We are a crop-spraying contractor with our own workshop, and we build and repair the machines we fly. Many of our fields lie far from mains power, so battery aircraft spend the day waiting for chargers. We need a petrol-electric spraying hexacopter of the 120 kg class that works from a fuel can and a water bowser.

A crew of four unloads it from a truck by hand, opens it in the field, and folds it again in the evening without tools. It works in dust, rain and spray mist, and is hosed down daily. It must stay repairable in an ordinary workshop, from stock that we can buy. We want a sound machine at a middle price: cost matters, but less than lost spraying days.

If the engine stops, the aircraft must still land under power. Anyone standing outside the rotors must be able to stop them all.

| Need | Target or limit |
|---|---|
| Yearly volume | 40 |
| Payload | 60 kg |
| Spray tank | 60 L |
| Empty mass | 65 kg |
| Take-off mass | 130 kg at most |
| Flight time with 50 kg of spray | 1 h |
| Generated power | 18 kW at 100 V, as in our other equipment |
| Spray flow | at least 5 L/min |
| Width over the turning rotors | 4.2 m at most |
| Height | 1.7 m at most |
| Floor space when folded | 1.6 x 1.6 m at most |
| Hover power after engine failure | at least 60 s |
| Landing shock, at take-off mass | 3 g |
| Air temperature | 0 to 40 °C |
| Emergency stop | on the aircraft and by remote |

## Design

**Rotors that 18 kW can hold up**

At 130 kg each of the six rotors lifts 213 N. I plan on 10.5 N m at 2400 rpm, so the shafts take 6 x 10.5 x 251 = 15.8 kW. With losses in motors and controllers that is about 17.6 kW from the bus, which leaves almost nothing of the 18 kW. Disc area therefore decides the layout.

For the same lift, hover power falls as the rotor grows. Rotors of 1.0 m would need about 21 kW. Rotors of 1.35 m, with the same gap between tips, would make the aircraft 4.27 m wide. I take 1.2 m rotors on a radius of 1310 mm. Neighbours clear each other by 110 mm, and the whole is 3.82 m wide.

Each motor drives its propeller directly. It is rated at 12 N m and gives 20 N m for short peaks, against 10.5 N m in hover and about 19 N m at 390 N of lift. A reducer would allow a smaller motor, but adds six gearboxes to look after. The shaft runs in two 6002 bearings, with a wave washer to preload them.

**Which way the arms fold**

From its fold, arm 1 or 4 is 880 mm long to the end of its lamp. Folded up, it would stand above 1.8 m. Swung square to the side, it would reach 880 mm from the middle, past the 800 mm that I have. So the arms fold down. This sets the height of the arms: with their axes at 940 mm and the pivots 43 mm lower, the hanging lamps clear the floor by 17 mm, or 13 mm with the skids' foam pressed until the foot tees touch the ground. The folded machine needs about 1.4 x 1.4 m of level floor.

The pivot is under the tube and the quick-release lock pin above it. Lift then presses the flanges together at the top, and the lock does not carry it. At 390 N the fold sees 390 x 0.81 = 316 N m. Over the 69.5 mm from pivot to pressed land, the hinge pin takes 4.5 kN. Four interleaved lugs put half of that on a shear plane, or 29 MPa in a 10 mm pin. Letting an arm down is hand work: a pod of about 3 kg alone asks for 30 N at its end, and the tube and any radiator add to that. There is no damper, so an arm must not be dropped. Each fold must get one that lets a released arm sink slowly; its force and stroke, and brackets that clear the leads and hoses, have yet to be worked out.

The arm tubes are 55 x 1.2 mm in 7075. At the mouth of the root collar, 390 x 1025 / 2670 gives 150 MPa. Stiffness matters more: the tip rises about 27 mm at peak lift, and a 40 mm tube of the same wall would rise about 70. Cross pins clock the tubes in their roots, hinges and pods. They lie level, so their holes fall where lift hardly stresses the tube.

Carbon tube and plate would be lighter. I stay with aluminium because the owner can saw, laser-cut, bond and replace it. The mass budget pays for that choice, and its miss puts the choice to the owner again.

**A body between two plates**

The body is two 2 mm plates of 7075, 72 mm apart. An arm's moment crosses it as a couple: 390 x 1.06 / 0.074 = 5.6 kN in each plate. The top plate is in compression, so I keep it whole except for a hatch, the seats of the four leg posts and ways for leads, and hold it with inner pillars. I estimate buckling at 2.6 times peak thrust, still to be tested. Thin walls, a formed ASA hood, gaskets and sealant close the body, and the floor has four drains. The folds still let water in: a folded arm leaves two 50 mm mouths open, one into the body, the other down to the lamp. Each needs a seal round its leads, which is not in the model yet.

**Engine above, liquid below**

The spray tank could sit on the deck with the engine under the body. That would put 60 kg of moving liquid above the arms and hot exhausts near the crop. I hang the tank between the legs and stand the engine on top, on four rubber buffers, with its pipes pointing up. It is a bought 430 cc set: 27 N m at 7000 rpm is 19.8 kW at the crank, for 18 kW on the bus. A 2 N m servo works the throttle. Two radiators hang under arms, largely in the rotors' downwash.

Both tanks are rotationally moulded HDPE, which suits 40 a year and leaves no seams. The slab of the spray tank holds 0.750 x 0.384 x 0.194 m = 56 L, and the nose with its filler about 14 L more. The fuel tank holds 16 L.

The tank rests on two cross tubes, which also tie the splayed legs. In a 3 g landing the nose-heavy tank puts about 560 N on the worse end of each tube. At the bolt holes that gives 560 x 221 / 381 = 325 MPa, so these tubes are 7075 as well. They are the most stressed tubes in the landing gear.

**Blades that turn back**

The blades must lie along the arms for transport, so each turns on a 10 mm shoulder bolt. At 3200 rpm a 270 g blade pulls with about 7.5 kN. On a bolt held only from below, that would bend the shoulder at some 620 MPa, beyond the 450 MPa at which stainless A2-70 yields. A top plate joins both bolts and takes about half the pull.

The blades are glass-filled nylon, 240 a year of each hand, which pays for aluminium moulds. A 12 mm solid section would sink and hold voids, so a core is moulded first and the blade over it. I expect no flutter below 3800 rpm; a whirl test must show it.

**Spraying**

Arms 1 and 4 carry fixed stems, and the other four carry forks that would strike the skids when folded. The forks therefore swivel and tilt inward by 32 degrees. Twelve nozzles of 0.5 L/min are fed by two 5 L/min pumps. Stems, holders and tees are sintered in PA12: their shapes are awkward and no moulding tool pays at these numbers.

**Leads, hoses and the stop**

Two copper bars distribute 100 V, with a fuse for each arm. Each motor's leads run inside its arm. The highest lies 51 mm above the fold's pivot and needs up to 80 mm more length when the arm hangs; three loose turns give 98 mm. Petrol hoses stay outside the body.

A 24-cell, 5 Ah battery starts the engine and covers gusts. A switch on the hood or a separate radio receiver opens the battery contactor and shuts off generator, ignition and fuel pump. The stop line acts when closed, so a broken lead cannot drop the aircraft. It can disable the stop, which must be tested before each day's flying. The line is also monitored, so that a break bars the start. A 12 kΩ resistor bridges the open switch and lets 1 mA through, too little to stop anything. The stop receiver looks for this current in the leads to the switch and the contactor, and only then passes it on to the generator controller, which does not start the engine without it. The flight controller is set to arm no rotor until the engine runs.

**Assembly and service**

The floor plate is loaded first: roots, pillars, bars and converters. Inner tubes and walls follow, then the top plate and hood. Tanks and legs go on from below, then hinges, arms and bench-built motors. The engine and its hoses come next, and the blades last, after the rotation check. With the body propped, the tank's hoses and leads undone, four cross bolts out and the tank's tees slackened, the legs pull free and the spray tank comes down. Hatches open to the fuses and to the 12 V board.

**Check against the brief**

- Volume, 40: suited to the processes chosen. Price: not costed; the parts list must be priced before release.
- Repair from stock: met for tubes, sheet, turned and milled parts, missed for blades, tanks, hood, lamp lenses, pod profiles and sintered parts. Will you keep those as spares?
- Empty mass, 65 kg: missed; I estimate 76 kg. 11 kg must come off, plus whatever the dampers, seals and stronger set add; that also cures payload and flight time (65 + 50 + 8 = 123 kg). Carbon would take only about 3 kg off the arm tubes (3.8 kg) and plates (3.6 kg), and I have yet to find the other 8 kg. May I start with dearer carbon arms and plates?
- Take-off mass, 130 kg: met only by limiting the load. Both tanks full would exceed it.
- Payload, 60 kg: missed. 54 kg remain for spray and petrol together.
- One hour with 50 kg: missed. 4 kg of petrol remain; at an assumed 0.4 kg/kWh the engine burns 8 kg/h, so about 30 minutes.
- Spray tank, 60 L: met, about 67 L up to the filler's lip.
- Power, 18 kW at 100 V: met by the set's rating with open pipes, with 0.4 kW left in hover for pumps and electronics; with the silencers, to be tested. Full peak on all six rotors, about 42 kW, exceeds generator and low battery together ((200 A + 300 A) x 72 V = 36 kW), so the flight controller must limit it.
- Spray flow, 5 L/min: met, 6 L/min by nozzle rating.
- Width, 4.2 m: met, 3.82 m. Height, 1.7 m: met, 1.64 m at the silencers.
- Folded space, 1.6 x 1.6 m, without tools: met, about 1.4 x 1.4 m. The blades need strapping for the road. Unloading by hand: 76 / 4 = 19 kg for each of the crew, still to be tried.
- Engine failure: to be tested. 444 Wh / 17.6 kW is 91 s on paper, at 198 A. At 3 V per cell, in air of 40 °C, it is 18.3 kW / 72 V = 254 A, too much for a 200 A contactor and a 250 A fuse, so the battery has 300 A ones.
- Landing at 3 g: to be tested; the cross tubes' 325 MPa stays below the 455 MPa or so at which 7075-T6 tube yields. Their PA12 tees have yet to be worked out.
- Dust, spray mist, rain and washing: missed until the folds are sealed, then to be tested.
- Air temperature, 0 to 40 °C: cooling to be tested. Hot, thin air raises hover to 17.6 x √(313/288) = 18.3 kW: missed. With 0.4 kW for pumps and electronics, a stronger set must give at least 18.7 kW in that heat, through its silencers; hover power is an estimate and must be measured before the set is chosen. At 0 °C the battery gives less current, so starting and the 60 s of hover must be tested there too.
- Emergency stop: switch and radio receiver provided; to be tested. The switch lies among turning rotors, so every aircraft comes with four hand transmitters, one for each of the crew.

Each exhaust pipe carries a straight-through silencer, 70 mm wide and 200 mm long, of about 0.5 kg. Its mass, its loss of power and the noise it leaves have to be measured, and the crew still needs ear protection.

I have yet to put the fold dampers, the fold seals, the stronger set and the weight-saving into the model that follows, and all four hold up its release.

design.py (build123d, millimetres) builds the pieces and their assembly, and ends with product, the parts list, where each made piece names the folder of its shop programs. Its other words: bodies: what moves as one, the first standing still; joins: how the copies of a body hold; joints: a tree, each at 0 in the pose drawn; stops: copies that meet at the end of a range; loops: pins that close a linkage; cables: drawn only; order: each copy with the way it comes from, and how far; show: about six seconds of the product at work; carries: the load of its use; yearly: how many are made in a year; spec: the ratings, loads, sizes and flows of such a product; drives: what moves each axis; tools: tool points with their payload; balances: it walks, flies, swims or balances. Part 1 of 5:

FILE: design.py
"""Petrol-electric spraying hexacopter, 120 kg class: six folding arms, a two-stroke generator set and a 60 litre tank."""
import functools
import math
from contextlib import contextmanager

from build123d import *


# ---------------------------------------------------------------- sizes

ROTOR_R = 1310
ARM_Z = 940
ARMS = range(6)
STRAIGHT_ARMS, FORKED_ARMS, COOLER_ARMS, AERIAL_ARM = (0, 3), (1, 2, 4, 5), (2, 4), 5
ROOT_R = [250 if k in STRAIGHT_ARMS else 368 for k in ARMS]
FOLD_R = [500 if k in STRAIGHT_ARMS else 555 for k in ARMS]
TUBE_D, TUBE_WALL = 55, 1.2
SOCKET_D = TUBE_D + 0.3  # room for drawn tube that is 0.2 over, and for the glue
TUBE_END = 34  # past the rotor's axis
ROOT_T, ROOT_W, ROOT_SPAN, ROOT_SCREW_Y, ROOT_THREAD = 10, 68, 108, 27, 12
COLLAR_D, COLLAR_L, COLLAR_FACE_W, COLLAR_FACE_T, COLLAR_BAND = 61, 35, 112, 3, (64, 8)
CROSS_PIN_D, CROSS_PIN_L = 5, 60  # ISO 8752; from the root to the rotor, every joint on a tube is clocked and held by one
ROOT_PIN_X, FOLD_PIN_X, SLEEVE_PIN_X, MOUNT_PIN_X = 20, 30, -100, -20

# Folding joint
FLANGE_W, FLANGE_T, HINGE_L, SLEEVE_D, HINGE_SEAT, HINGE_BORE = 66, 10, 78, 60, 7, 50
LUG_R, LUG_W, LUG_PLAY = 10, 14.7, 0.2  # the four lugs span 0.6 less than the lock pin's grip
LUG_Y = (-2 * LUG_W - 1.5 * LUG_PLAY, LUG_PLAY / 2)
LUG_SPAN = -2 * LUG_Y[0]
PIVOT_Z, LOCK_Z = -FLANGE_W / 2 - LUG_R, 44
LUG_GAP, LUG_ENDS = 0.3, (PIVOT_Z - LUG_R - 1, LOCK_Z + LUG_R + 1)
PIN_D, BUSH_D, BUSH_L, LOCK_D = 10, 12, 12, 8
RIB_W, RIB_Z, RIB_X, RIB_FILLET = 14, -46, 24, 8.5
PINCH_X, PINCH_Z = (50, 69), -40.5
HINGE_RELIEF, HINGE_LAND_Z = 0.3, 20  # the faces bear only beside the lock, where lift presses them together
HINGE_CHAMFER = 1.5  # the leads run over this edge when the arm is let down
SLIT_W, SAW_D, SAW_X, SAW_Z = 2, 63, 54, -56
FOLD_ANGLE, LOCK_TRAVEL = 90, 75

# Pod, about the crossing of arm and rotor axes; x points outward
POD_X0, MOUNT_X0, MOUNT_X1 = -235, -60, 44
POD_BORE, POD_WALL, POD_TOP, POD_LAND = TUBE_D + 0.8, 1.6, 30, 8  # four lands in the bore are machined to fit the tube
EXTRUDED_BORE = SOCKET_D - 0.8
WIRE_X, WIRE_HOLE = -200, 22
GASKET_T = 1.2  # the lid squeezes it to 1
MOUNT_TOP, MOUNT_T, MOUNT_W, EAR_W, EAR_Z, EAR_SCREW_Z = 38, 4, 92, 14, -45, -39
STEM_X, MOUNT_PINCH_X = -47, (-8, 34)
BASE_SCREWS = [(x, y) for x in (-24, 24) for y in (-39, 39)]
LID_X0, LID_X1, LID_W, LID_EAR, LID_EAR_T, LID_Z, LID_ROOM, LID_ROOF = -232, -72, 59, 9, 4, 31, 54, 56
HUMP_X1, HUMP_TOP, HUMP_ROOM, HUMP_CHAMFER = -182, 76, 73, 3
FIN_T, FIN_GAP, FIN_TOP, FIN_ROWS, FIN_COLUMNS = 2.5, 4.5, 70, 13, 4
FIN_X = [HUMP_X1 + (n + 1) * (FIN_T + FIN_GAP) - FIN_T / 2 for n in range(FIN_ROWS)]
FIN_TOPS = [FIN_TOP] * (FIN_ROWS - 2) + [FIN_TOP - 3, FIN_TOP - 8]
FIN_W = (LID_W - (FIN_COLUMNS - 1) * FIN_GAP) / FIN_COLUMNS
FIN_LANES = [(n - FIN_COLUMNS / 2) * (FIN_W + FIN_GAP) for n in range(1, FIN_COLUMNS)]
LID_SCREWS = [(x, y) for x in (LID_X0 + 4.5, LID_X1 - 4.5) for y in (-23, 23)]
PHASE_Z, PHASE_HOLE, PHASE_WAY, PHASE_LEAD_D = 44, 15, 18, 5.5
LENS_D, LENS_L, LENS_SPIGOT, LENS_WALL, LENS_RIBS = 62, 34, 8.4, 2.5, 12
LAMP_D, BOARD_T = 54.5, 1.6

# Rotor motor
BASE_D, BASE_TOP, TOWER_D, TOWER_TOP, BASE_PILOT_H = 122, 44, 40, 90, 2
BEARING_D, BEARING_W, SHAFT_D, WAVE_T = 32, 9, 15, 2  # 6002
STATOR_D, STATOR_Z, STATOR_H, SLOTS, MAGNETS = 112, 59, 24, 36, 42
BELL_D, BELL_WALL, BELL_Z, BELL_RIM, BELL_ROOF, BOSS_D, BOSS_TOP = 125, 1.5, 46.5, 98, 100.5, 56, 114
SHAFT_SEAT_D, SHAFT_THREAD, PILOT_D, RETAINER_D, RETAINER_T = 19, 11, 24, 20, 3
SHAFT_RELIEF_D, SHAFT_BORE, BEARING_SPACER = 14.6, (10, 50), (18, 1.4)
SHAFT_FILLET, SHAFT_HEAD_FILLET, BELL_INTERFERENCE = 0.3, 0.5, 0.05  # the shoulder's fillet is the largest that a 6002 clears
VENTS, VENT_Z, VENT_H, VENT_RUN, VENT_DEPTH, VENT_CUTTER = 12, 90.5, 5, 10, 4, 20  # slots under the bell's rim; they throw out air that comes in through the base

# Propeller
PIVOT_X, ROOT_D, WASHER_T, CLAMP_T, CLAMP_TOP_T, CLAMP_HOLE = 46, 44, 1.5, 8, 3, 10.1
SHOULDER_D, SHOULDER_L, SPRING_GAP = 10, 25, 0.7  # a disc spring under each bolt's head gives the blade 1.5 N m of friction
SHOULDER_SEAT, SEAT_LEAD, SEAT_HOLE = 5, 0.3, 8.4  # the shoulder of an ISO 7379 screw stands in an H7 seat in the clamp
BLADE_T = SHOULDER_L - SHOULDER_SEAT - SPRING_GAP - CLAMP_TOP_T - 2 * WASHER_T
BLADE_BUSH_D, BLADE_BUSH_L = 18, BLADE_T - 0.3
BLADE_Z = BOSS_TOP + CLAMP_T + WASHER_T + BLADE_T / 2
BLADE_STOP, STOP_GAP, STOP_H, PILOT_DEPTH = (47, 26), 30, BLADE_T + 2 * WASHER_T - 0.3, 4
BLADE_SWING = 97
HUB_SCREWS = [(x, y) for x in (-9, 9) for y in (-20, 20)]
ROTOR_ANGLE = (88, 93, 94, 38, 47, 23)
BLADE_LAG = ((1, 0), (-1, 8), (-2, -7), (2, 4), (2, 8), (2, 4))
# A rotor lifts a sixth of 130 kg at 2400 rpm and 10.5 N m, and 39 kg at 3200 rpm and 19 N m. The blade rises a little, so that spinning offsets its lift.
# The section is thickest near its nose, which stiffens it and keeps its mass forward: moist, it does not flutter below 3800 rpm.
# from the pivot, leading edge y, trailing edge y, leading edge z, trailing edge z, thickness
BLADE_ROWS = [(0, 21, -21, 0, 0, 12), (24, 21, -21, 0, 0, 12), (50, 28, -34, 6, -6, 11.5), (80, 34, -50, 12, -12, 10.5), (105, 37, -56, 14, -13.5, 10),
              (160, 39, -53, 13.5, -9.5, 9.5), (250, 37, -46, 12, -4, 8.5), (350, 32, -39, 10, -0.5, 7), (450, 24, -31, 8, 2, 5),
              (525, 17, -26, 6, 2, 3.2), (554, -6, -24, 3.5, 2.5, 2)]
# No wall is moulded thicker than SHOT_WALL, so the middle third of a thicker section is a core, moulded first; flush studs centre it for the second shot
SHOT_WALL, CORE_RIM, CORE_STUD_D, CORE_STUDS, CORE_STUD_ROWS = 4.2, 2.5, 2.5, ((0.2, -1), (0.45, 1), (0.75, -1)), (105, 220, 325, 425)

# Centre body
PLATE_T, BODY_H = 2, 72
FLOOR_Z = ARM_Z - BODY_H / 2
LOW_Z, DECK_Z = FLOOR_Z - PLATE_T, FLOOR_Z + BODY_H + PLATE_T
FACET_HALF, EDGE_OVER, NOSE_Y = 60, 4, 376
WALL_T, WALL_INSET, SIDE_WALL_L, NOSE_WALL_ANGLE, TAB_W, TAB_H, TAB_X, TAB_LEAD = 1, 5, 226, 40, 12, 1.8, 40, 1.2
PILLAR_D, PILLAR_THREAD, ENGINE_PILLAR_THREAD, HEADER_PILLAR = 8, 12, 17, (12, 2.5)
PILLAR_INSET = WALL_INSET + WALL_T + PILLAR_D / 2  # each wall stands against two pillars
FIELD_PILLARS = [(0, -120), (-28, 165)]  # with those under the generator controller they keep the top plate from buckling
COVER_SHEET, COVER_T, COVER_H, TRAY = 2, 1.75, 57, (390, 410, 5)
# height, half width at the middle, corner x, corner y, half length at the middle
COVER_ROWS = [(0, 233, 218, 272, 354), (24, 229, 215, 266, 333), (44, 224, 212, 257, 303), (COVER_H, 220, 209, 248, 264)]
WHIP_AT, SWITCH_AT, HEADER_AT = (192, 228), (-176, 228), (-152, 150)
COVER_WAYS = [(-88, -50, 35), (170, 60, 30)]
LEAD_WAYS, LEAD_WAY_D = [(190, -226), (160, 226)], 12  # aerial and radio leads
POST_HOLE, SWITCH_HOLE = 25, 6.2
GUTTER_X, GUTTER_W, NOTCH_PLAY, NOTCH_DRAFT = 132, 20, 6, 8  # the tray drains to the rear, on both sides of a notch for the upper hatch
HATCH, HATCH_Y, HATCH_WINDOW, HATCH_SCREW = (184, 122, 1.5), 291, (156, 104), (86, 35)  # over the fuses at the rear, and under the hub board in front
HATCH_GASKET_T, HATCH_GAP = 2.5, 1.7
DECK_WAYS, CONTROLLER_WAY = [(135, -165), (120, 180), (-112, 40)], ((-7, 25), (50, 40))
DRAINS, DRAIN_D = [(x, y) for x in (-228, 228) for y in (-190, 190)], 6
FLOOR_WAYS, FLOOR_WAY_D = [(140, -70), (200, -140), (-205, -70)], 30

# Landing gear
LEG_X, SKID_Y, SKID_L, SPLAY = 195, 520, 920, 18
LEG_D, LEG_WALL, LEG_SLEEVE_D, LEG_SLEEVE_WALL = 32, 1.2, 35, 1.4
FOAM_D, GRIP_D, GRIP_AT, GRIP_L = 52, 48, 235, 125
SKID_Z = FOAM_D / 2
COS_SPLAY, SIN_SPLAY = math.cos(math.radians(SPLAY)), math.sin(math.radians(SPLAY))
LEG_REACH = (LOW_Z - SKID_Z) / COS_SPLAY
LEG_TOP_Y = SKID_Y - LEG_REACH * SIN_SPLAY
LEG_SOCKET_D, LEG_SOCKET_L, LEG_SOCKET_HEAD, LEG_SOCKET_PCD, LEG_SOCKET_THREAD = 44, 66, 21, 26, 10
TEE_D, TEE_H, FOOT_TEE_W, FOOT_TEE_H, LEG_START, CROSS_SEAT = 42, 70, 44, 110, 19, 24
CROSS_D, CROSS_WALL, SPACER_D, SPACER_WALL = 25, 2, 9, 1.2
LEG_BOLT_Z, LEG_COLLAR_L = -50, 20
LEG_POST_D, LEG_POST_BORE, LEG_POST_FLOOR, LEG_POST_SPIGOT = 41, 37, 5, 39

# Tanks
TANK_L, TANK_W, TANK_Z, TANK_H, TANK_R, TANK_WALL = 756, 390, 590, 200, 9, 3
TANK_NOSE_W, TANK_NOSE_Y, SNOUT_W, CHIN_Y, CHIN_TILT = 330, -335, 190, -352, 26.5
TANK_CORNER = 20
NECK_AT, NECK_TILT, NECK_BORE = (0, -515, 762), 15, 156
TANK_BOLTS = [(x, y) for x in (-LEG_X, LEG_X) for y in (-120, 120)]
OUTLET_AT, OUTLET_D, PROBE_D = (0, -20), 20, 12
DIMPLE_D, DIMPLE_H, DIMPLE_DRAFT, BOSS_FLANGE_D, INSERT_D, INSERT_L = 52, 16, 30, 40, 10, 14  # bosses are welded into dimples, and the floor stays whole
TANK_PARTING = 728
PROBES = [((212, -TANK_W / 2, 628), (0, -1, 0)), ((TANK_L / 2, -120, 640), (1, 0, 0))]
CROSS_Z = TANK_Z - CROSS_D / 2
CROSS_AT = (CROSS_Z - SKID_Z) / COS_SPLAY
CROSS_L = 2 * (SKID_Y - CROSS_AT * SIN_SPLAY - CROSS_SEAT)
PAD_T, PAD_SQUEEZED = 10, 7
FUEL, FUEL_Y, FUEL_R, FUEL_NECK_Y, FUEL_BORE, FUEL_OUTLET_Y = (330, 550, 98), 225, 7, 205, 44, -240  # 16 litres
STRAP_Y, STRAP_WIDE, FUEL_GROOVE, GROOVE_DRAFT = (108, 300), 30, 6, 30  # the straps lie in grooves in the tank's sides
PAD, FUEL_PAD_X, INNER_PAD_X = (50, 60), 117, 35
BATTERY, BATTERY_Y = (190, 140, 56), -135
SHELF, SHELF_T, SHELF_X, PUMP_X, PUMP_Y = (122, 290), 2, 44, 60, 85
OUTLET_SPREAD = 25
PUMP_SCREWS = [(x, y) for x in (-28, 28) for y in (-25, 25)]

# Nozzle stems and arm fittings
RING_D, RING_W, RING_BORE, RING_SCREW_Z = 65, 12, TUBE_D + 0.2, 38
STEM_D, STEM_Z, HOLDER_END, THUMB_Z = 18, -55, -95, -78
FORK_HALF, FORK_CROTCH, FORK_EYE_Z, EYE_H, EYE_D, NOZZLE_STUD = 157, -162, -206, 12, 24, 10
FORK_ANGLE, FORK_SWING, STEM_TILT, GROOVE_D = {1: 18, 2: 15, 4: 6, 5: -21}, 30, 32, 15
FORK_STOWED = {1: 8, 2: -8, 4: 8, 5: -8}
SPLITTER_Z = -140
STEM_R, STEM_RING_X, STEM_EYE_Z, TWIN_Y, RADAR_X = 1008, 56, -262, 22, 84
STEM_KNEE_Z, STEM_LEAN = -43, 6
LEANING = Pos(0, 0, STEM_KNEE_Z) * Rot(0, STEM_LEAN, 0) * Pos(0, 0, -STEM_KNEE_Z)
RADAR_SCREWS = [(y, -88) for y in (-15, 15)]
PAD_Z, PAD_SCREW_Y, CAMERA_R, AERIAL_R = -41, 27, 410, 645
COOLER_R, COOLER, COOLER_TOP, COOLER_CLAMP_R, COOLER_SCREW_Y = 662, (535, 150, 28), -55, (684, 1064), 67

# Generator set, about the middle of the crankshaft
ENGINE_AT = (40, 0, 1155)
CASE_X, BORE, STROKE, ROD_L, CYLINDER_X, CRANK_ANGLE = 78, 70, 56, 105, 12, 60
JACKET_Y, JACKET_END, COOLANT_WAY_D, BLEED_D = 121, 166, 9, 3
GENERATOR_D, GENERATOR_X0, GENERATOR_X1 = 230, -228, -152
PORT_Y, PORT_Z, PORT_SCREW = 104, 85, 30
PIPE_D, PIPE_WALL, PIPE_L, PIPE_FLANGE_T, PIPE_GASKET_T, PORT_D = 40, 0.8, 230, 4, 1, 36
SILENCER_D, SILENCER_L, SILENCER_NECK = 70, 200, 30
CRADLE_T, CRADLE_FOOT_Z, FOOT_Y, FOOT, FOOT_REACH, FOOT_SCREW = 6, -97, 128, (44, 34, 16), 30, 9
FOOT_RECESS, FOOT_THREAD = (15, 9.5), 13
FOOT_SCREWS = [(a * FOOT_Y + b * FOOT_SCREW, CRADLE_FOOT_Z + FOOT[2] / 2) for a in (-1, 1) for b in (-1, 1)]
CRADLE_BOLTS = [(s * y, z) for s in (-1, 1) for y, z in ((63, 30), (50, -50))]
BUFFER_H, POST_D, POST_THREAD, POST_HEX, ENGINE_PILLAR_D, STUD_L, STUD_RELIEF = 20, 20, 22, (17, 5), 16, 14, (2, 6.2)
POST_H = ENGINE_AT[2] + CRADLE_FOOT_Z - BUFFER_H - DECK_Z
POSTS = [(ENGINE_AT[0] + s * (CASE_X + CRADLE_T + FOOT_REACH), y) for s in (-1, 1) for y in (-FOOT_Y, FOOT_Y)]
INTAKE_AT, INTAKE_TILT, SPINDLE_X, THROTTLE_HALF, FILTER_X = (52, 0, 194), 26, 45, 28, 94
SERVO_AT, LEVER_L, LEVER_Y, LINK_T, LINK_EYE, THROTTLE_ANGLE = (108, -66), 16, -47, 2.5, 4.1, 80
SERVO_SCREWS = [(x, y) for x in (-34.85, 14.65) for y in (-5, 5)]  # standard servo ears
SERVO_PLATE_T, SERVO_PLATE_SCREWS = 3, [(25, -19), (65, -19)]
LINK_L = math.hypot(SERVO_AT[0] - SPINDLE_X, SERVO_AT[1])
HEADER_D, HEADER_WALL, HEADER_STALK, HEADER_L, HEADER_NECK, BARB_Z = 42, 1.5, 68, 298, 18, 30
HEADER_SPIGOT, HEADER_BORE, NECK_RIM_D, VALVE_SEAT, HEADER_THREAD = 3, 30, 50, (22, 2), 17
MAST_D, MAST_H, MAST_STUD, MAST_THREAD = 14, 112, 20, 10

# Electrics
BAR, BAR_POST_X, BAR_PITCH = (178, 18, 3), 82, 15
BRANCHES = ["arm 3", "arm 4", "arm 5", "converter 1", "generator", "battery", "converter 2", "arm 6", "arm 1", "arm 2"]
BAR_TERMINALS = {name: (n - (len(BRANCHES) - 1) / 2) * BAR_PITCH for n, name in enumerate(BRANCHES)}
INSULATOR_D, INSULATOR_H, STANDOFF_D, STANDOFF_H, STANDOFF_THREAD = 12, 20, 14, 35, 12
TALL_INSULATOR_H = STANDOFF_H - BAR[2]
MINUS_AT, PLUS_AT = (0, 250, FLOOR_Z + INSULATOR_H), (-BAR_PITCH / 2, 335, FLOOR_Z + TALL_INSULATOR_H)  # the red leads pass over the minus bar, between its screws
FUSE_SPAN, FUSE_BLADE_T, LOCK_WASHER_T = 30, 1, 1.6
# by the wire's mm2: palm width, palm thickness, length, barrel diameter, barrel bore, diameter of the lead
LUGS = {1.5: (10, 1, 21, 3.9, 1.9, 3), 10: (11, 2, 26, 6.8, 4.8, 7), 25: (14, 2, 34, 9, 7, 10), 35: (15, 2.4, 37, 10.6, 8.2, 12)}
CONTACTOR, CONTACTOR_AT, STOP_RECEIVER, STOP_RECEIVER_AT = (50, 62, 46), (10, -40), (44, 32, 14), (-112, 95)
STANDBY_CONVERTER, STANDBY_CONVERTER_AT = (28, 46, 14), (182, -58)
HUB, HUB_Y, HUB_OUTLETS = (100, 70), -HATCH_Y, (-30, -15, 0, 15, 30)
HUB_HOLES = [(x, y) for x in (-44, 44) for y in (-29, 29)]
CONVERTER_X, CONVERTER_SCREW_Y, AUTOPILOT_Y = 92, 40, -195
CONTROLLER, CONTROLLER_FOOT, HEAT_SINK, SEAL_GAP = (164, 134, 46), (160, 4), (140, 110, 82), 3
CONTROLLER_SCREWS = [(ENGINE_AT[0] + x, y) for x in (-70, 70) for y in (-73, 73)]
FUEL_PUMP_AT, MANIFOLD_AT, UNDER_SCREW_Y = (-205, -142), (205, 130), 25

# Bent strips: flat lengths between the bends, bend angles, and holes as (leg, along it, across, diameter)
STRIP_T, STRIP_R, STRAP_FLANGE, STRAP_HOLE = 2, 2, 22, 10


def hat_strip(span, depth, width, across):
    side, holes = depth - 2 * STRIP_R - STRIP_T, ((0, STRAP_HOLE), (4, STRAP_FLANGE - STRAP_HOLE))
    return dict(t=STRIP_T, r=STRIP_R, width=width, legs=[STRAP_FLANGE, side, span - 2 * STRIP_R, side, STRAP_FLANGE], angles=[-90, 90, 90, -90],
                holes=[(leg, s, y, 5.5) for leg, s in holes for y in across])


STRAP_OUT = STRIP_R + STRIP_T + STRAP_FLANGE
STRAP_W, TRAY_W = FUEL[0] - 2 * FUEL_GROOVE + 1, BATTERY[0] + 1
TRAY_L, TRAY_SCREW_Y, RADIO_SCREW_Y, RADIO_SCREW_X = 76, (-25, 25), 22, (35, 105)
FUEL_STRAP = hat_strip(STRAP_W, FUEL[2] + PAD_SQUEEZED, STRAP_WIDE, (0,))
BATTERY_TRAY = hat_strip(TRAY_W, BATTERY[2] + PAD_SQUEEZED, TRAY_L, TRAY_SCREW_Y)
RADIO_BRACKET = dict(t=3, r=4, width=60, legs=[18, 113, 123], angles=[70, -48],
                     holes=[(0, 6, y, 4.5) for y in (-RADIO_SCREW_Y, RADIO_SCREW_Y)] + [(2, x, 0, 4.5) for x in RADIO_SCREW_X])

PITCH = {3: 0.5, 4: 0.7, 5: 0.8, 6: 1, 8: 1.25}
CLEAR = {3: 3.4, 4: 4.5, 5: 5.5, 6: 6.6, 8: 9}
CLINCH = {5: (6.4, 8.7, 2), 6: (8.7, 11, 4)}  # hole, body diameter, body height
CLINCH_HOLE = CLINCH[5][0]

# ---------------------------------------------------------------- features

UP = (Align.CENTER, Align.CENTER, Align.MIN)
CUT = Mode.SUBTRACT
X, Y, Z = Vector(1, 0, 0), Vector(0, 1, 0), Vector(0, 0, 1)
SIDES = (-1, 1)


def polar(r, angle):
    return Vector(r * math.cos(math.radians(angle)), r * math.sin(math.radians(angle)))


def level(z):
    return Plane.XY.offset(z)


def across(x):
    """The plane at x, on which a sketch is drawn in y and z."""
    return Plane.YZ.offset(x)


def beside(y):
    """The plane at y, on which a sketch is drawn in x and z; it faces -y."""
    return Plane.XZ.offset(-y)


def rod(d, a, b, mode=Mode.ADD):
    a, b = Vector(a), Vector(b)
    with Locations(Plane(a, z_dir=b - a)):
        Cylinder(d / 2, (b - a).length, align=UP, mode=mode)


def hole(d, a, b):
    rod(d, a, b, CUT)


def tapped(m, at, way, depth):
    """A blind tapped hole: the thread, and the tap drill three pitches deeper."""
    at = Vector(at)
    hole(m, at, at + way * depth)
    hole(m - PITCH[m], at, at + way * (depth + 3 * PITCH[m]))


def outline(points, r=0):
    """A polygon whose corners are rounded by r, or by a point's third number."""
    with BuildSketch() as shape:
        Polygon(*[p[:2] for p in points], align=None)
        for p in points:
            if radius := p[2] if len(p) > 2 else r:
                fillet(shape.vertices().sort_by_distance((p[0], p[1], 0))[0], radius)
    return shape.sketch


def prism(plane, points, depth, r=0, mode=Mode.ADD):
    extrude(plane * outline(points, r), depth, dir=plane.z_dir, mode=mode)


def block(xs, ys, zs, r=0, mode=Mode.ADD):
    """A box between two x, two y and two z, its upright edges rounded by r."""
    (x0, x1), (y0, y1), (z0, z1) = sorted(xs), sorted(ys), sorted(zs)
    prism(level(z0), [(x0, y0), (x1, y0), (x1, y1), (x0, y1)], z1 - z0, r, mode)


def turned(points, about=Plane.XY, mode=Mode.ADD):
    """Revolves (radius, height) points about the plane's normal."""
    revolve(about * (Plane.XZ * outline(points)), Axis(about.origin, about.z_dir), mode=mode)


def span(size):
    return -size / 2, size / 2


def ring(outer, inner, z0, z1):
    turned([(inner / 2, z0), (outer / 2, z0), (outer / 2, z1), (inner / 2, z1)])


def lead_in(d, at, way, size=0.5):
    """A 45 degree chamfer at the mouth of a bore that runs from at along way."""
    turned([(0, 0), (d / 2 + size, 0), (d / 2 - 0.1, size + 0.1), (0, size + 0.1)], Plane(at, z_dir=way), CUT)


def cross_pin_hole(at):
    hole(CROSS_PIN_D, Vector(at) - Y * TUBE_D, Vector(at) + Y * TUBE_D)


def hexagon(flats):
    return [tuple(polar(flats / math.sqrt(3), a))[:2] for a in range(0, 360, 60)]


def tube(d, wall, length):
    with BuildPart() as part:
        ring(d, d - 2 * wall, 0, length)
    return part.part


def strip_legs(strip):
    """Where each flat leg of a bent strip begins, on its underside."""
    places = [Location()]
    for leg, angle in zip(strip["legs"], strip["angles"]):
        centre = strip["r"] + strip["t"] if angle > 0 else -strip["r"]
        places.append(places[-1] * Pos(leg, 0, centre) * Rot(0, -angle, 0) * Pos(0, 0, -centre))
    return places


def bent_strip(strip):
    t, r, width, places = strip["t"], strip["r"], strip["width"], strip_legs(strip)
    with BuildPart() as part:
        for place, leg in zip(places, strip["legs"]):
            with Locations(place):
                Box(leg, width, t, align=(Align.MIN, Align.CENTER, Align.MIN))
        for place, leg, angle in zip(places, strip["legs"], strip["angles"]):
            end = Face.make_rect(width, t, Plane((leg, 0, t / 2), x_dir=Y, z_dir=X))
            axis = Axis((leg, 0, r + t), -Y) if angle > 0 else Axis((leg, 0, -r), Y)
            revolve(place * end, Axis(point(place, axis.position), heading(place, axis.direction)), abs(angle))
        for leg, s, y, d in strip["holes"]:
            hole(d, point(places[leg], (s, y, -1)), point(places[leg], (s, y, t + 1)))
    return part.part


def point(place, p):
    return (place * Pos(Vector(p))).position


def heading(place, way):
    return point(place, way) - place.position


def facing(p, way):
    """A place at p whose z looks along way."""
    return Location(Plane(p, z_dir=way))


# ---------------------------------------------------------------- centre body

ARM = [Rot(0, 0, 60 * k) * Pos(0, 0, ARM_Z) for k in ARMS]
CORNER_A = Vector(ROOT_R[0] + EDGE_OVER, FACET_HALF)
CORNER_B, CORNER_C = (polar(ROOT_R[1] + EDGE_OVER, 60) + polar(FACET_HALF, a) for a in (-30, 150))
NOSE_R = (CORNER_C.X ** 2 + (NOSE_Y - CORNER_C.Y) ** 2) / (2 * (NOSE_Y - CORNER_C.Y))
QUARTERS = [(1, 1), (-1, 1), (-1, -1), (1, -1)]


def side_edge(sx, sy, along, inset):
    """A place by one of the four slanted edges of the plates; its x points outward."""
    way = (CORNER_B - CORNER_A).normalized()
    out = Vector(way.Y, -way.X)
    p = CORNER_A + way * along - out * inset
    return Location(Plane((sx * p.X, sy * p.Y, 0), x_dir=(sx * out.X, sy * out.Y, 0), z_dir=Z))


def nose_edge(end, angle, inset):
    """A place by one of the two curved ends of the plates; its x points outward."""
    return Rot(0, 0, 90 * end) * Pos(NOSE_Y - NOSE_R, 0) * Rot(0, 0, angle) * Pos(NOSE_R - inset, 0)


SIDE_MID, SIDE_PILLARS, NOSE_PILLAR_ANGLE, NOSE_TAB_ANGLE = (CORNER_B - CORNER_A).length / 2, (30, 214), 12, 6
MAST_AT = side_edge(1, -1, SIDE_PILLARS[1], PILLAR_INSET).position
RADIO_FOOT = side_edge(1, 1, SIDE_PILLARS[1] - RADIO_SCREW_Y, PILLAR_INSET)
RADIO_PILLARS = [point(RADIO_FOOT, (0, s * RADIO_SCREW_Y, 0)) for s in SIDES]
COVER_PILLARS = [side_edge(*q, s, PILLAR_INSET).position for q in QUARTERS for s in SIDE_PILLARS if (q[0], s) != (1, SIDE_PILLARS[1])]
COVER_PILLARS += [nose_edge(end, s * NOSE_PILLAR_ANGLE, PILLAR_INSET).position for end in SIDES for s in SIDES]
PILLARS = [*COVER_PILLARS, MAST_AT, *RADIO_PILLARS]
ROOT_SCREWS, INNER_ROOT_SCREWS = ([polar(ROOT_R[k] - back, 60 * k) + polar(s * ROOT_SCREW_Y, 60 * k + 90) for k in ARMS for s in SIDES]
                                  for back in (ROOT_T / 2, ROOT_SPAN - ROOT_T / 2))
INNER_PILLARS = [*FIELD_PILLARS, *CONTROLLER_SCREWS]
LEG_TOPS = [Vector(sx * LEG_X, sy * LEG_TOP_Y) for sx, sy in QUARTERS]
LEG_SCREWS = [p + polar(LEG_SOCKET_PCD / 2, a) for p in LEG_TOPS for a in range(0, 360, 90)]
HATCH_SCREWS = {end: [(sx * HATCH_SCREW[0], end * HATCH_Y + sy * HATCH_SCREW[1]) for sx, sy in QUARTERS] for end in (-1, 0, 1)}
STRAP_NUTS = [(s * (STRAP_W / 2 + STRAP_OUT - STRAP_HOLE), y) for y in STRAP_Y for s in SIDES]
TRAY_NUTS = [(s * (TRAY_W / 2 + STRAP_OUT - STRAP_HOLE), BATTERY_Y + y) for y in TRAY_SCREW_Y for s in SIDES]
MINUS_POSTS, PLUS_POSTS = ([(x + s * BAR_POST_X, y) for s in SIDES] for x, y, _ in (MINUS_AT, PLUS_AT))
FUSE_POSTS = {name: (PLUS_AT[0] + x, PLUS_AT[1] - FUSE_SPAN) for name, x in BAR_TERMINALS.items() if name not in ("generator", "battery")}
CONTACTOR_SCREWS = [(CONTACTOR_AT[0], CONTACTOR_AT[1] + s * UNDER_SCREW_Y) for s in SIDES]
HUB_POSTS = [(x, HUB_Y + y) for x, y in HUB_HOLES]
CONVERTER_SCREWS = [(sx * CONVERTER_X, sy * CONVERTER_SCREW_Y) for sx, sy in QUARTERS]
UNDER_SCREWS = [(x, y + s * UNDER_SCREW_Y) for x, y in (FUEL_PUMP_AT, MANIFOLD_AT, (-MANIFOLD_AT[0], MANIFOLD_AT[1])) for s in SIDES]


def body_outline():
    with BuildSketch() as shape:
        with BuildLine():
            for s in SIDES:
                corners = [Vector(s * p.X, s * sy * p.Y) for sy, row in ((-1, (CORNER_C, CORNER_B, CORNER_A)), (1, (CORNER_A, CORNER_B, CORNER_C))) for p in row]
                Polyline(*corners)
                ThreePointArc(corners[-1], (0, s * NOSE_Y), (-corners[-1].X, corners[-1].Y))
        make_face()
    return shape.sketch


def body_plate(holes, windows):
    slots = [side_edge(*q, SIDE_MID + s * TAB_X, WALL_INSET + WALL_T / 2) for q in QUARTERS for s in SIDES]
    slots += [nose_edge(end, s * NOSE_TAB_ANGLE, WALL_INSET + WALL_T / 2) for end in SIDES for s in SIDES]
    with BuildPart() as part:
        with BuildSketch():
            add(body_outline())
            with Locations(*slots):
                Rectangle(WALL_T + 0.6, TAB_W + 0.4, mode=CUT)
            for d, places in [(CLEAR[4], PILLARS + INNER_PILLARS), (CLEAR[5], ROOT_SCREWS + INNER_ROOT_SCREWS), (CLEAR[6], [HEADER_AT]), (CLEAR[8], POSTS), *holes]:
                with Locations(*places):
                    Circle(d / 2, mode=CUT)
            for at, size in windows:
                with Locations(at):
                    RectangleRounded(*size, 10, mode=CUT)
        extrude(amount=PLATE_T)
    return part.part


def make_lower_plate():
    return body_plate([(CLEAR[5], LEG_SCREWS), (CLINCH_HOLE, STRAP_NUTS + TRAY_NUTS + HATCH_SCREWS[-1]), (CLEAR[6], FUSE_POSTS.values()), (FLOOR_WAY_D, FLOOR_WAYS), (DRAIN_D, DRAINS),
                       (CLEAR[4], MINUS_POSTS + PLUS_POSTS + CONTACTOR_SCREWS + CONVERTER_SCREWS + UNDER_SCREWS)], [((0, -HATCH_Y), HATCH_WINDOW)])


def make_top_plate():
    """The arms' lift presses it with 5 kN each, so it is whole but for the hatch and the ways for leads."""
    return body_plate([(CLINCH_HOLE, HATCH_SCREWS[1]), (CLEAR[4], HUB_POSTS), (LEG_POST_SPIGOT + 0.2, LEG_TOPS), (WIRE_HOLE, DECK_WAYS)], [((0, HATCH_Y), HATCH_WINDOW), CONTROLLER_WAY])


def hatch_plate(thick, window):
    with BuildPart() as part:
        with BuildSketch():
            RectangleRounded(*HATCH[:2], 12)
            with Locations(*HATCH_SCREWS[0]):
                Circle(CLEAR[5] / 2, mode=CUT)
            if window:
                RectangleRounded(*window, 10, mode=CUT)
        extrude(amount=thick)
    return part.part


def make_hatch():
    return hatch_plate(HATCH[2], None)


def make_hatch_gasket():
    """Closed-cell nitrile sponge, which bears petrol; the hatch squeezes it by a third."""
    return hatch_plate(HATCH_GASKET_T, HATCH_WINDOW)


def wall_blank(length, tab_x):
    """Tapered tabs find their slots in both plates."""
    with BuildSketch() as blank:
        Rectangle(length, BODY_H)
        with GridLocations(2 * tab_x, 0, 2, 1):
            Rectangle(TAB_W, BODY_H + 2 * TAB_H)
        chamfer(blank.vertices().filter_by(lambda v: abs(v.Y) > BODY_H / 2 + TAB_LEAD), TAB_LEAD)
    return blank.sketch


def make_side_wall():
    with BuildPart() as part:
        extrude(wall_blank(SIDE_WALL_L, TAB_X), WALL_T)
    return part.part


def make_nose_wall():
    """Rolled; it starts at the origin and curls up about a line along y."""
    radius = NOSE_R - WALL_INSET
    axis, tab = Axis((0, 0, radius), -Y), math.degrees(TAB_W / radius)
    arcs = [(0, NOSE_WALL_ANGLE, BODY_H)] + [(NOSE_WALL_ANGLE / 2 + s * NOSE_TAB_ANGLE - tab / 2, tab, BODY_H + 2 * TAB_H) for s in SIDES]
    with BuildPart() as part:
        for start, angle, height in arcs:
            revolve(Face.make_rect(height, WALL_T, Plane((0, 0, WALL_T / 2), x_dir=Y, z_dir=X)).rotate(axis, start), axis, angle)
        chamfer(part.edges().filter_by(GeomType.LINE).filter_by(lambda edge: abs(edge.center().Y) > BODY_H / 2 + TAB_LEAD), TAB_LEAD)
    return part.part


def pillar(d, length, m, depth):
    with BuildPart() as part:
        turned([(0, 0), (d / 2 - 0.5, 0), (d / 2, 0.5), (d / 2, length - 0.5), (d / 2 - 0.5, length), (0, length)])
        if depth:
            tapped(m, (0, 0, 0), Z, depth)
            tapped(m, (0, 0, length), -Z, depth)
        else:
            hole(m, (0, 0, 0), (0, 0, length))
    return part.part


def make_pillar():
    return pillar(PILLAR_D, BODY_H, 4, PILLAR_THREAD)


def make_engine_pillar():
    return pillar(ENGINE_PILLAR_D, BODY_H, 8, ENGINE_PILLAR_THREAD)


def make_insulator():
    return pillar(INSULATOR_D, INSULATOR_H, 4, 0)


def make_tall_insulator():
    return pillar(INSULATOR_D, TALL_INSULATOR_H, 4, PILLAR_THREAD)


def make_header_pillar():
    return tube(*HEADER_PILLAR, BODY_H)


def make_leg_post():
    """Stands over a leg's socket, and takes its moment into both plates. The socket's screws are driven down through it."""
    r, spigot, top = LEG_POST_D / 2, LEG_POST_SPIGOT / 2, BODY_H + TAB_H
    with BuildPart() as part:
        turned([(0, 0), (r, 0), (r, BODY_H), (spigot, BODY_H), (spigot, top - 0.4), (spigot - 0.4, top), (0, top)])
        hole(LEG_POST_BORE, (0, 0, LEG_POST_FLOOR), (0, 0, top))
        for a in range(0, 360, 90):
            p = polar(LEG_SOCKET_PCD / 2, a)
            hole(CLEAR[5], p, p + Z * LEG_POST_FLOOR)
    return part.part


def root_block(collar):
    with BuildPart() as part:
        block((-ROOT_T, 0), span(ROOT_W), span(BODY_H))
        if collar:
            block((-COLLAR_FACE_T, 0), span(COLLAR_FACE_W), span(BODY_H))
            rod(COLLAR_BAND[0], (0, 0, 0), (COLLAR_BAND[1], 0, 0))
            rod(COLLAR_D, (0, 0, 0), (collar, 0, 0))
            cross_pin_hole((ROOT_PIN_X, 0, 0))
        hole(SOCKET_D, (-ROOT_T, 0, 0), (collar, 0, 0))
        lead_in(SOCKET_D, (collar, 0, 0), -X)
        for sy, sz in QUARTERS:
            tapped(5, (-ROOT_T / 2, sy * ROOT_SCREW_Y, sz * BODY_H / 2), Z * -sz, ROOT_THREAD)
    return part.part


def make_root_collar():
    return root_block(COLLAR_L)


def make_root_clamp():
    return root_block(0)


def cover_dome(inset):
    """The cover's raised part, from the deck up; inset 1 gives its inside."""
    side, drop, sections = 1.5 * inset, COVER_T * inset, []
    for z, wide, cx, cy, long in COVER_ROWS:
        wide, cx, cy, long = wide - side, cx - 0.9 * side, cy - 0.4 * side, long - 0.5 * side
        with BuildSketch(level(z + COVER_T * (z == 0) - drop)) as section:
            with BuildLine():
                for s in SIDES:
                    ThreePointArc((s * cx, -s * cy), (s * wide, 0), (s * cx, s * cy))
                    ThreePointArc((s * cx, s * cy), (0, s * long), (-s * cx, s * cy))
            make_face()
            fillet(section.vertices(), 22 - side)
        sections.append(section.sketch.face())
    with BuildPart() as dome:
        loft(sections)
        length, width, depth = TRAY
        with BuildSketch(level(COVER_H - drop)):
            RectangleRounded(length + 2 * inset, width + 2 * inset, 24 + inset)
        extrude(amount=-depth, taper=30, mode=CUT)
        fillet(dome.faces().filter_by(Plane.XY).sort_by(Axis.Z)[-1].edges(), 5 - 2.2 * inset)
        half, flare, floor = GUTTER_W / 2 + inset, 2 * depth * math.tan(math.radians(30)), COVER_H - drop - depth
        for x in (-GUTTER_X, GUTTER_X):
            prism(beside(NOSE_Y), [(x - half, floor, 3 + inset), (x + half, floor, 3 + inset), (x + half + flare, floor + 2 * depth), (x - half - flare, floor + 2 * depth)],
                  NOSE_Y - width / 2 + 10, mode=CUT)
        with BuildSketch(level(COVER_T - drop)):
            with Locations((0, HATCH_Y + 20)):
                RectangleRounded(HATCH[0] + 2 * (NOTCH_PLAY + side), HATCH[1] + 40 + 2 * (NOTCH_PLAY + side), 18 + side)
        extrude(amount=COVER_H, taper=-NOTCH_DRAFT, mode=CUT)
        fillet(dome.edges(Select.NEW).filter_by(lambda edge: edge.center().Z > COVER_T - drop + 1), 4 - side)
    return dome.part


COVER_HOLES = [(*p, POST_HOLE) for p in (*POSTS, HEADER_AT)] + COVER_WAYS + [(*p, SWITCH_HOLE) for p in (WHIP_AT, SWITCH_AT)] + [(*p, LEAD_WAY_D) for p in LEAD_WAYS]
COVER_HOLES += [(p.X, p.Y, CLEAR[4]) for p in PILLARS] + [(p.X, p.Y, 11) for p in ROOT_SCREWS] + [(*p, CLEAR[5]) for p in HATCH_SCREWS[1]]


def cover_openings():
    """For the generator controller's heat sink, and under the hatch."""
    return [Pos(ENGINE_AT[0], 0) * RectangleRounded(HEAT_SINK[0] + 2 * SEAL_GAP, HEAT_SINK[1] + 2 * SEAL_GAP, 5 + SEAL_GAP, mode=Mode.PRIVATE),
            Pos(0, HATCH_Y) * RectangleRounded(*HATCH_WINDOW, 10, mode=Mode.PRIVATE)]


def make_cover():
    """One piece; its flange is bedded in sealant, and so are the leads in its grommets."""
    openings = cover_openings()
    with BuildPart() as part:
        extrude(body_outline(), COVER_T, dir=Z)
        add(cover_dome(0))
        add(cover_dome(1), mode=CUT)
        with BuildSketch(level(-1)):
            add(openings)
            for x, y, d in COVER_HOLES:
                with Locations((x, y)):
                    Circle(d / 2)
        extrude(amount=COVER_H + 2, mode=CUT)
    return part.part


# ---------------------------------------------------------------- arms

def inner_length(k):
    return FOLD_R[k] - HINGE_SEAT - ROOT_R[k] + ROOT_SPAN


def outer_length(k):
    return ROTOR_R + TUBE_END - FOLD_R[k] - HINGE_SEAT


def inner_pins(k):
    """Where the cross pins pass an inner tube, from its inner end."""
    return [ROOT_SPAN + ROOT_PIN_X, inner_length(k) + HINGE_SEAT - FOLD_PIN_X]


def outer_pins(k):
    return [FOLD_PIN_X - HINGE_SEAT, *[outer_length(k) - TUBE_END + x for x in (SLEEVE_PIN_X, MOUNT_PIN_X)]]


def inner_tube(k):
    with BuildPart() as part:
        ring(TUBE_D, TUBE_D - 2 * TUBE_WALL, 0, inner_length(k))
        for z in inner_pins(k):
            cross_pin_hole((0, 0, z))
    return part.part


def outer_tube(k):
    wire = outer_length(k) - TUBE_END + WIRE_X
    with BuildPart() as part:
        ring(TUBE_D, TUBE_D - 2 * TUBE_WALL, 0, outer_length(k))
        hole(WIRE_HOLE, (0, 0, wire), (-TUBE_D, 0, wire))
        for z in outer_pins(k):
            cross_pin_hole((0, 0, z))
    return part.part


def make_long_inner_tube():
    return inner_tube(0)


def make_short_inner_tube():
    return inner_tube(1)


def make_long_outer_tube():
    return outer_tube(0)


def make_short_outer_tube():
    return outer_tube(1)


def hinge_sleeve_section():
    with BuildSketch() as section:
        Circle(SLEEVE_D / 2)
        Rectangle(RIB_W, -RIB_Z, align=(Align.CENTER, Align.MAX))
        fillet(section.vertices().filter_by(lambda v: RIB_Z + 1 < v.Y < -20), RIB_FILLET)
    return section.sketch


def make_hinge_half():
    """Two of these, face to face, make a fold: the lugs interleave, and each lower lug's heel stops the hanging arm."""
    half, gap, (low, high) = FLANGE_W / 2, LUG_GAP, LUG_ENDS
    with BuildPart() as part:
        extrude(across(FLANGE_T) * hinge_sleeve_section(), HINGE_L - FLANGE_T, dir=X)
        block((FLANGE_T, RIB_X), span(FLANGE_W), (RIB_Z, -half), mode=CUT)
        block((0, FLANGE_T), span(FLANGE_W), span(FLANGE_W))
        for y in LUG_Y:
            prism(beside(y + LUG_W), [(0, -half), (0, -half - gap), (-LUG_R, -half - gap), (-LUG_R, low), (FLANGE_T, low), (FLANGE_T, -half)], LUG_W)
            prism(beside(y + LUG_W), [(0, half), (FLANGE_T, half), (FLANGE_T, high), (-LUG_R, high), (-LUG_R, half + gap), (0, half + gap)], LUG_W)
        with BuildSketch(beside(half)):
            with Locations((0, -half - gap - LUG_R)):
                Rectangle(LUG_R, LUG_R, align=(Align.MAX, Align.MIN))
                Circle(LUG_R, mode=CUT)
        extrude(amount=FLANGE_W, mode=CUT)
        hole(HINGE_BORE, (0, 0, 0), (HINGE_L, 0, 0))
        lead_in(HINGE_BORE, (0, 0, 0), X, HINGE_CHAMFER)
        block((0, HINGE_RELIEF), span(FLANGE_W), (-half - gap, HINGE_LAND_Z), mode=CUT)
        cross_pin_hole((FOLD_PIN_X, 0, 0))
        hole(SOCKET_D, (HINGE_SEAT, 0, 0), (HINGE_L, 0, 0))
        lead_in(SOCKET_D, (HINGE_L, 0, 0), -X)
        hole(BUSH_D, (0, -half, PIVOT_Z), (0, half, PIVOT_Z))
        hole(LOCK_D + 0.15, (0, -half, LOCK_Z), (0, half, LOCK_Z))
        with BuildSketch(beside(SLIT_W / 2)):
            SlotCenterPoint((HINGE_L + 10, SAW_Z), (SAW_X, SAW_Z), SAW_D)
        extrude(amount=SLIT_W, mode=CUT)
        for x in PINCH_X:
            hole(CLEAR[4], (x, 0, PINCH_Z), (x, RIB_W, PINCH_Z))
            hole(4, (x, 0, PINCH_Z), (x, -RIB_W, PINCH_Z))
    return part.part


PIN_GROOVE = (LUG_SPAN + 0.3, 1.05, 8)  # from the head, width, diameter: DIN 6799 8
PIN_L, PIN_HEAD = 64, (15, 3)


def make_hinge_pin():
    r, (at, width, groove), (head, high) = PIN_D / 2 - 0.02, PIN_GROOVE, PIN_HEAD
    with BuildPart() as part:
        turned([(0, high), (head / 2, high), (head / 2, 0), (r, 0), (r, 0.6 - PIN_L), (r - 0.6, -PIN_L), (0, -PIN_L)])
        turned([(groove / 2, -at), (r, -at), (r, -at - width), (groove / 2, -at - width)], mode=CUT)
    return part.part


# ---------------------------------------------------------------- pods

def pod_sleeve_section(bore):
    r, wall = POD_BORE / 2, POD_WALL
    with BuildSketch() as section:
        for half, top, corner, mode in ((r + wall, POD_TOP, 1, Mode.ADD), (r, r, 15, CUT)):
            with BuildSketch(mode=mode) as shape:
                Circle(half)
                Rectangle(2 * half, top, align=(Align.CENTER, Align.MIN))
                fillet(shape.vertices().filter_by(lambda v: abs(v.X) > half - 0.01 and v.Y > top - 0.01), corner)
        with BuildSketch():
            for turn in (0, 90):
                Rectangle(POD_BORE + 1, POD_LAND, rotation=turn)
            Circle(bore / 2, mode=CUT)
    return section.sketch


def make_pod_sleeve():
    with BuildPart() as part:
        extrude(across(POD_X0) * pod_sleeve_section(SOCKET_D), MOUNT_X0 - POD_X0, dir=X)
        hole(WIRE_HOLE, (WIRE_X, 0, 0), (WIRE_X, 0, POD_TOP))
        cross_pin_hole((SLEEVE_PIN_X, 0, 0))
        for x, y in LID_SCREWS:
            hole(3, (x, y, 15), (x, y, POD_TOP))
    return part.part


def motor_mount_section(bore):
    r, under = SLEEVE_D / 2, MOUNT_TOP - MOUNT_T
    with BuildSketch() as section:
        Circle(r)
        add(outline([(-MOUNT_W / 2, MOUNT_TOP, 1), (-MOUNT_W / 2, under, 1), (-r - 2, under, 3), (-r + 0.2, 0), (r - 0.2, 0),
                     (r + 2, under, 3), (MOUNT_W / 2, under, 1), (MOUNT_W / 2, MOUNT_TOP, 1)]))
        add(outline([(-EAR_W / 2, 0), (-EAR_W / 2, EAR_Z, 1), (EAR_W / 2, EAR_Z, 1), (EAR_W / 2, 0)]))
        for s in SIDES:
            add(outline([(s * 28.3, 12, 1.5), (s * 29.8, under, 2), (s * 2, under, 1.5), (s * 2, 30.5, 1.5), (s * 12, 28.3, 20), (s * 22, 21.7, 20)][::s]), mode=CUT)
        Circle(bore / 2, mode=CUT)
    return section.sketch


MOUNT_CORNER, MOUNT_POCKET_D, MOUNT_POCKET_Z = (32, 37), 40, 33
MOUNT_SCALLOP = (32, 13, 7)  # it opens the vents in the motor's base


def make_motor_mount():
    half, (cx, cy) = MOUNT_W / 2, MOUNT_CORNER
    with BuildPart() as part:
        extrude(across(MOUNT_X0) * motor_mount_section(SOCKET_D), MOUNT_X1 - MOUNT_X0, dir=X)
        for s in SIDES:
            for end, x in ((MOUNT_X0, -cx), (MOUNT_X1, cx)):
                prism(level(20), [(x, s * half), (end, s * half), (end, s * cy)], MOUNT_TOP, mode=CUT)
            block(span(MOUNT_SCALLOP[0]), (s * (half - MOUNT_SCALLOP[1]), s * MOUNT_W), (20, MOUNT_TOP), MOUNT_SCALLOP[2], CUT)
        hole(MOUNT_POCKET_D, (0, 0, MOUNT_POCKET_Z), (0, 0, MOUNT_TOP))
        block((MOUNT_X0, MOUNT_X1), span(SLIT_W), (EAR_Z, 0), mode=CUT)
        for x, y in BASE_SCREWS:
            hole(CLEAR[4], (x, y, 20), (x, y, MOUNT_TOP))
        for x in MOUNT_PINCH_X:
            hole(CLEAR[5], (x, 0, EAR_SCREW_Z), (x, EAR_W, EAR_SCREW_Z))
            hole(5, (x, 0, EAR_SCREW_Z), (x, -EAR_W, EAR_SCREW_Z))
        hole(CLEAR[5], (STEM_X, -EAR_W, EAR_SCREW_Z), (STEM_X, EAR_W, EAR_SCREW_Z))
        cross_pin_hole((MOUNT_PIN_X, 0, 0))
    return part.part


LID_ROOM_X = (LID_X0 + LID_EAR + 2.5, LID_X1 - LID_EAR - 2.5)

def make_controller_lid():
    """The finned housing of a motor controller; the hump covers its capacitors."""
    x0, x1 = LID_X0 + LID_EAR, LID_X1 - LID_EAR
    with BuildPart() as part:
        block((x0, HUMP_X1), span(LID_W), (LID_Z, HUMP_TOP), 4)
        chamfer(part.edges().group_by(Axis.Z)[-1], HUMP_CHAMFER)
        block((LID_X0, LID_X1), span(LID_W), (LID_Z, LID_Z + LID_EAR_T), 3)
        block((x0, x1), span(LID_W), (LID_Z, LID_ROOF), 4)
        for x, top in zip(FIN_X, FIN_TOPS):
            with BuildSketch(level(LID_ROOF)):
                with Locations((x, 0)), GridLocations(0, FIN_W + FIN_GAP, 1, FIN_COLUMNS):
                    Rectangle(FIN_T, FIN_W)
            extrude(amount=top - LID_ROOF)
        block(LID_ROOM_X, span(LID_W - 5), (LID_Z, LID_ROOM), 6.5, CUT)
        block((LID_ROOM_X[0], HUMP_X1 - 2.5), span(LID_W - 5), (LID_Z, HUMP_ROOM), 6.5, CUT)
        hole(PHASE_HOLE, (x1 - 4, 0, PHASE_Z), (x1, 0, PHASE_Z))
        for x, y in LID_SCREWS:
            hole(CLEAR[3], (x, y, LID_Z), (x, y, LID_Z + LID_EAR_T))
    return part.part


def make_lid_gasket():
    with BuildPart() as part:
        block((LID_X0, LID_X1), span(LID_W), (0, GASKET_T), 3)
        block(LID_ROOM_X, span(LID_W - 8), (0, GASKET_T), 6.5, CUT)
        for x, y in LID_SCREWS:
            hole(CLEAR[3], (x, y, 0), (x, y, GASKET_T))
    return part.part


def make_lamp_lens():
    """A fluted cup, drafted for its mould; its spigot goes into the end of the motor mount."""
    r, s, w = TUBE_D / 2, LENS_SPIGOT, LENS_WALL
    with BuildPart() as part:
        turned([(r - 0.1 - w, 0), (r - 0.1, 0), (r, s), (LENS_D / 2, s), (LENS_D / 2, s + w), (r + 0.2, s + w), (r - 0.8, LENS_L, 3), (0, LENS_L),
                (0, LENS_L - w), (r - 0.9 - w, LENS_L - w, 1)])
        for k in range(LENS_RIBS):
            turned([(0, s + w), (2.2, s + w), (1.8, LENS_L - 3, 1.2), (0, LENS_L - 3)], Plane(polar(r - 0.3, 360 * k / LENS_RIBS)))
    return part.part


def make_lamp_board():
    with BuildPart() as part:
        Cylinder(LAMP_D / 2, BOARD_T, align=UP)
    return part.part


# ---------------------------------------------------------------- rotor motor

BASE_Z, PILOT_R = MOUNT_TOP - BASE_PILOT_H, MOUNT_POCKET_D / 2 - 0.05
BASE_PILOT = [(PILOT_R - 0.5, BASE_Z), (PILOT_R, BASE_Z + 0.5), (PILOT_R, MOUNT_TOP), (BASE_D / 2, MOUNT_TOP)]
BASE_OUTSIDE = [*BASE_PILOT, (BASE_D / 2, BASE_TOP), (TOWER_D / 2 + 2, BASE_TOP), (TOWER_D / 2 + 2, STATOR_Z), (TOWER_D / 2 - 0.02, STATOR_Z),
                (TOWER_D / 2 - 0.02, TOWER_TOP - 0.5), (TOWER_D / 2 - 0.52, TOWER_TOP)]
SLIP_R, TIGHT_R = BEARING_D / 2 + 0.02, BEARING_D / 2 - 0.01  # 6002: the lower ring is pressed in (N7); the upper one slides, so that its wave washer preloads the pair
BASE_UPPER_SEAT = [(SLIP_R + 0.5, TOWER_TOP), (SLIP_R, TOWER_TOP - 0.5), (SLIP_R, TOWER_TOP - BEARING_W - WAVE_T), (14, TOWER_TOP - BEARING_W - WAVE_T)]
BASE_LOWER_SEAT = [(14, BASE_TOP + BEARING_W), (TIGHT_R, BASE_TOP + BEARING_W), (TIGHT_R, BASE_Z + 0.5), (TIGHT_R + 0.5, BASE_Z)]


def base_vents():
    with BuildSketch() as vents:
        Circle(BASE_D / 2 - 5)
        Circle(TOWER_D / 2 + 5, mode=CUT)
        for x, y in BASE_SCREWS[:2]:
            Rectangle(BASE_D, 13, rotation=math.degrees(math.atan2(y, x)), mode=CUT)
        fillet(vents.vertices(), 6)
    return vents.sketch


def make_motor_base():
    with BuildPart() as part:
        turned(BASE_OUTSIDE + BASE_UPPER_SEAT + BASE_LOWER_SEAT)
        extrude(level(MOUNT_TOP) * base_vents(), BASE_TOP - MOUNT_TOP, dir=Z, mode=CUT)
        block((-BASE_D / 2, 10 - BASE_D / 2), span(PHASE_WAY), (MOUNT_TOP, BASE_TOP), mode=CUT)
        for x, y in BASE_SCREWS:
            hole(4, (x, y, MOUNT_TOP), (x, y, BASE_TOP))
    return part.part


MAGNET_Z = (STATOR_Z - 2, STATOR_Z + STATOR_H + 2)
BELL_OUTSIDE = [(BELL_D / 2, BELL_Z), (BELL_D / 2, BELL_RIM - 1), (BELL_D / 2 - 1.5, BELL_RIM + 0.5), (BOSS_D / 2, 107), (BOSS_D / 2, BOSS_TOP)]
BELL_INSIDE = [(SHAFT_SEAT_D / 2, BELL_ROOF), (44, BELL_ROOF), (BELL_D / 2 - 2.5, BELL_RIM - 2), (BELL_D / 2 - 2.5, MAGNET_Z[1]), (BELL_D / 2 - BELL_WALL, MAGNET_Z[1]),
               (BELL_D / 2 - BELL_WALL, BELL_Z)]


VENT_R = BELL_D / 2 - VENT_DEPTH + VENT_CUTTER / 2


def make_bell():
    with BuildPart() as part:
        turned([*BELL_OUTSIDE, (SHAFT_SEAT_D / 2 + SHAFT_HEAD_FILLET, BOSS_TOP), (SHAFT_SEAT_D / 2, BOSS_TOP - SHAFT_HEAD_FILLET), *BELL_INSIDE])
        for x, y in HUB_SCREWS:
            hole(5, (x, y, BELL_ROOF), (x, y, BOSS_TOP))
        with BuildSketch(level(VENT_Z)):
            with PolarLocations(VENT_R, VENTS):
                SlotCenterToCenter(VENT_RUN, VENT_CUTTER, rotation=90)
        extrude(amount=VENT_H, mode=CUT)
    return part.part


SHAFT_END, JOURNAL_R = BASE_TOP, SHAFT_D / 2 + 0.005  # k5; the retainer seats on the shaft's end, so its screw does not load the balls
SHAFT_SEAT_R = (SHAFT_SEAT_D + BELL_INTERFERENCE) / 2
SHAFT_PROFILE = [(JOURNAL_R - 0.5, SHAFT_END), (JOURNAL_R, SHAFT_END + 0.5), (JOURNAL_R, TOWER_TOP, SHAFT_FILLET), (SHAFT_SEAT_R - 0.5, TOWER_TOP),
                 (SHAFT_SEAT_R, TOWER_TOP + 0.5), (SHAFT_SEAT_R, BOSS_TOP, SHAFT_HEAD_FILLET), (PILOT_D / 2, BOSS_TOP), (PILOT_D / 2, BOSS_TOP + 3)]
SPACER_Z = (BASE_TOP + BEARING_W, TOWER_TOP - BEARING_W)
SHAFT_RELIEF = (SPACER_Z[0] + 2, SPACER_Z[1] - 2)


def make_motor_shaft():
    """The propeller bends it to and fro at every turn, so it is hardened, tempered and ground."""
    with BuildPart() as part:
        turned([(0, SHAFT_END), *SHAFT_PROFILE, (0, BOSS_TOP + 3)])
        turned([(SHAFT_RELIEF_D / 2, SHAFT_RELIEF[0]), (SHAFT_D, SHAFT_RELIEF[0]), (SHAFT_D, SHAFT_RELIEF[1]), (SHAFT_RELIEF_D / 2, SHAFT_RELIEF[1])], mode=CUT)
        hole(SHAFT_BORE[0], (0, 0, BOSS_TOP + 3), (0, 0, BOSS_TOP + 3 - SHAFT_BORE[1]))
        tapped(6, (0, 0, SHAFT_END), Z, SHAFT_THREAD)
    return part.part
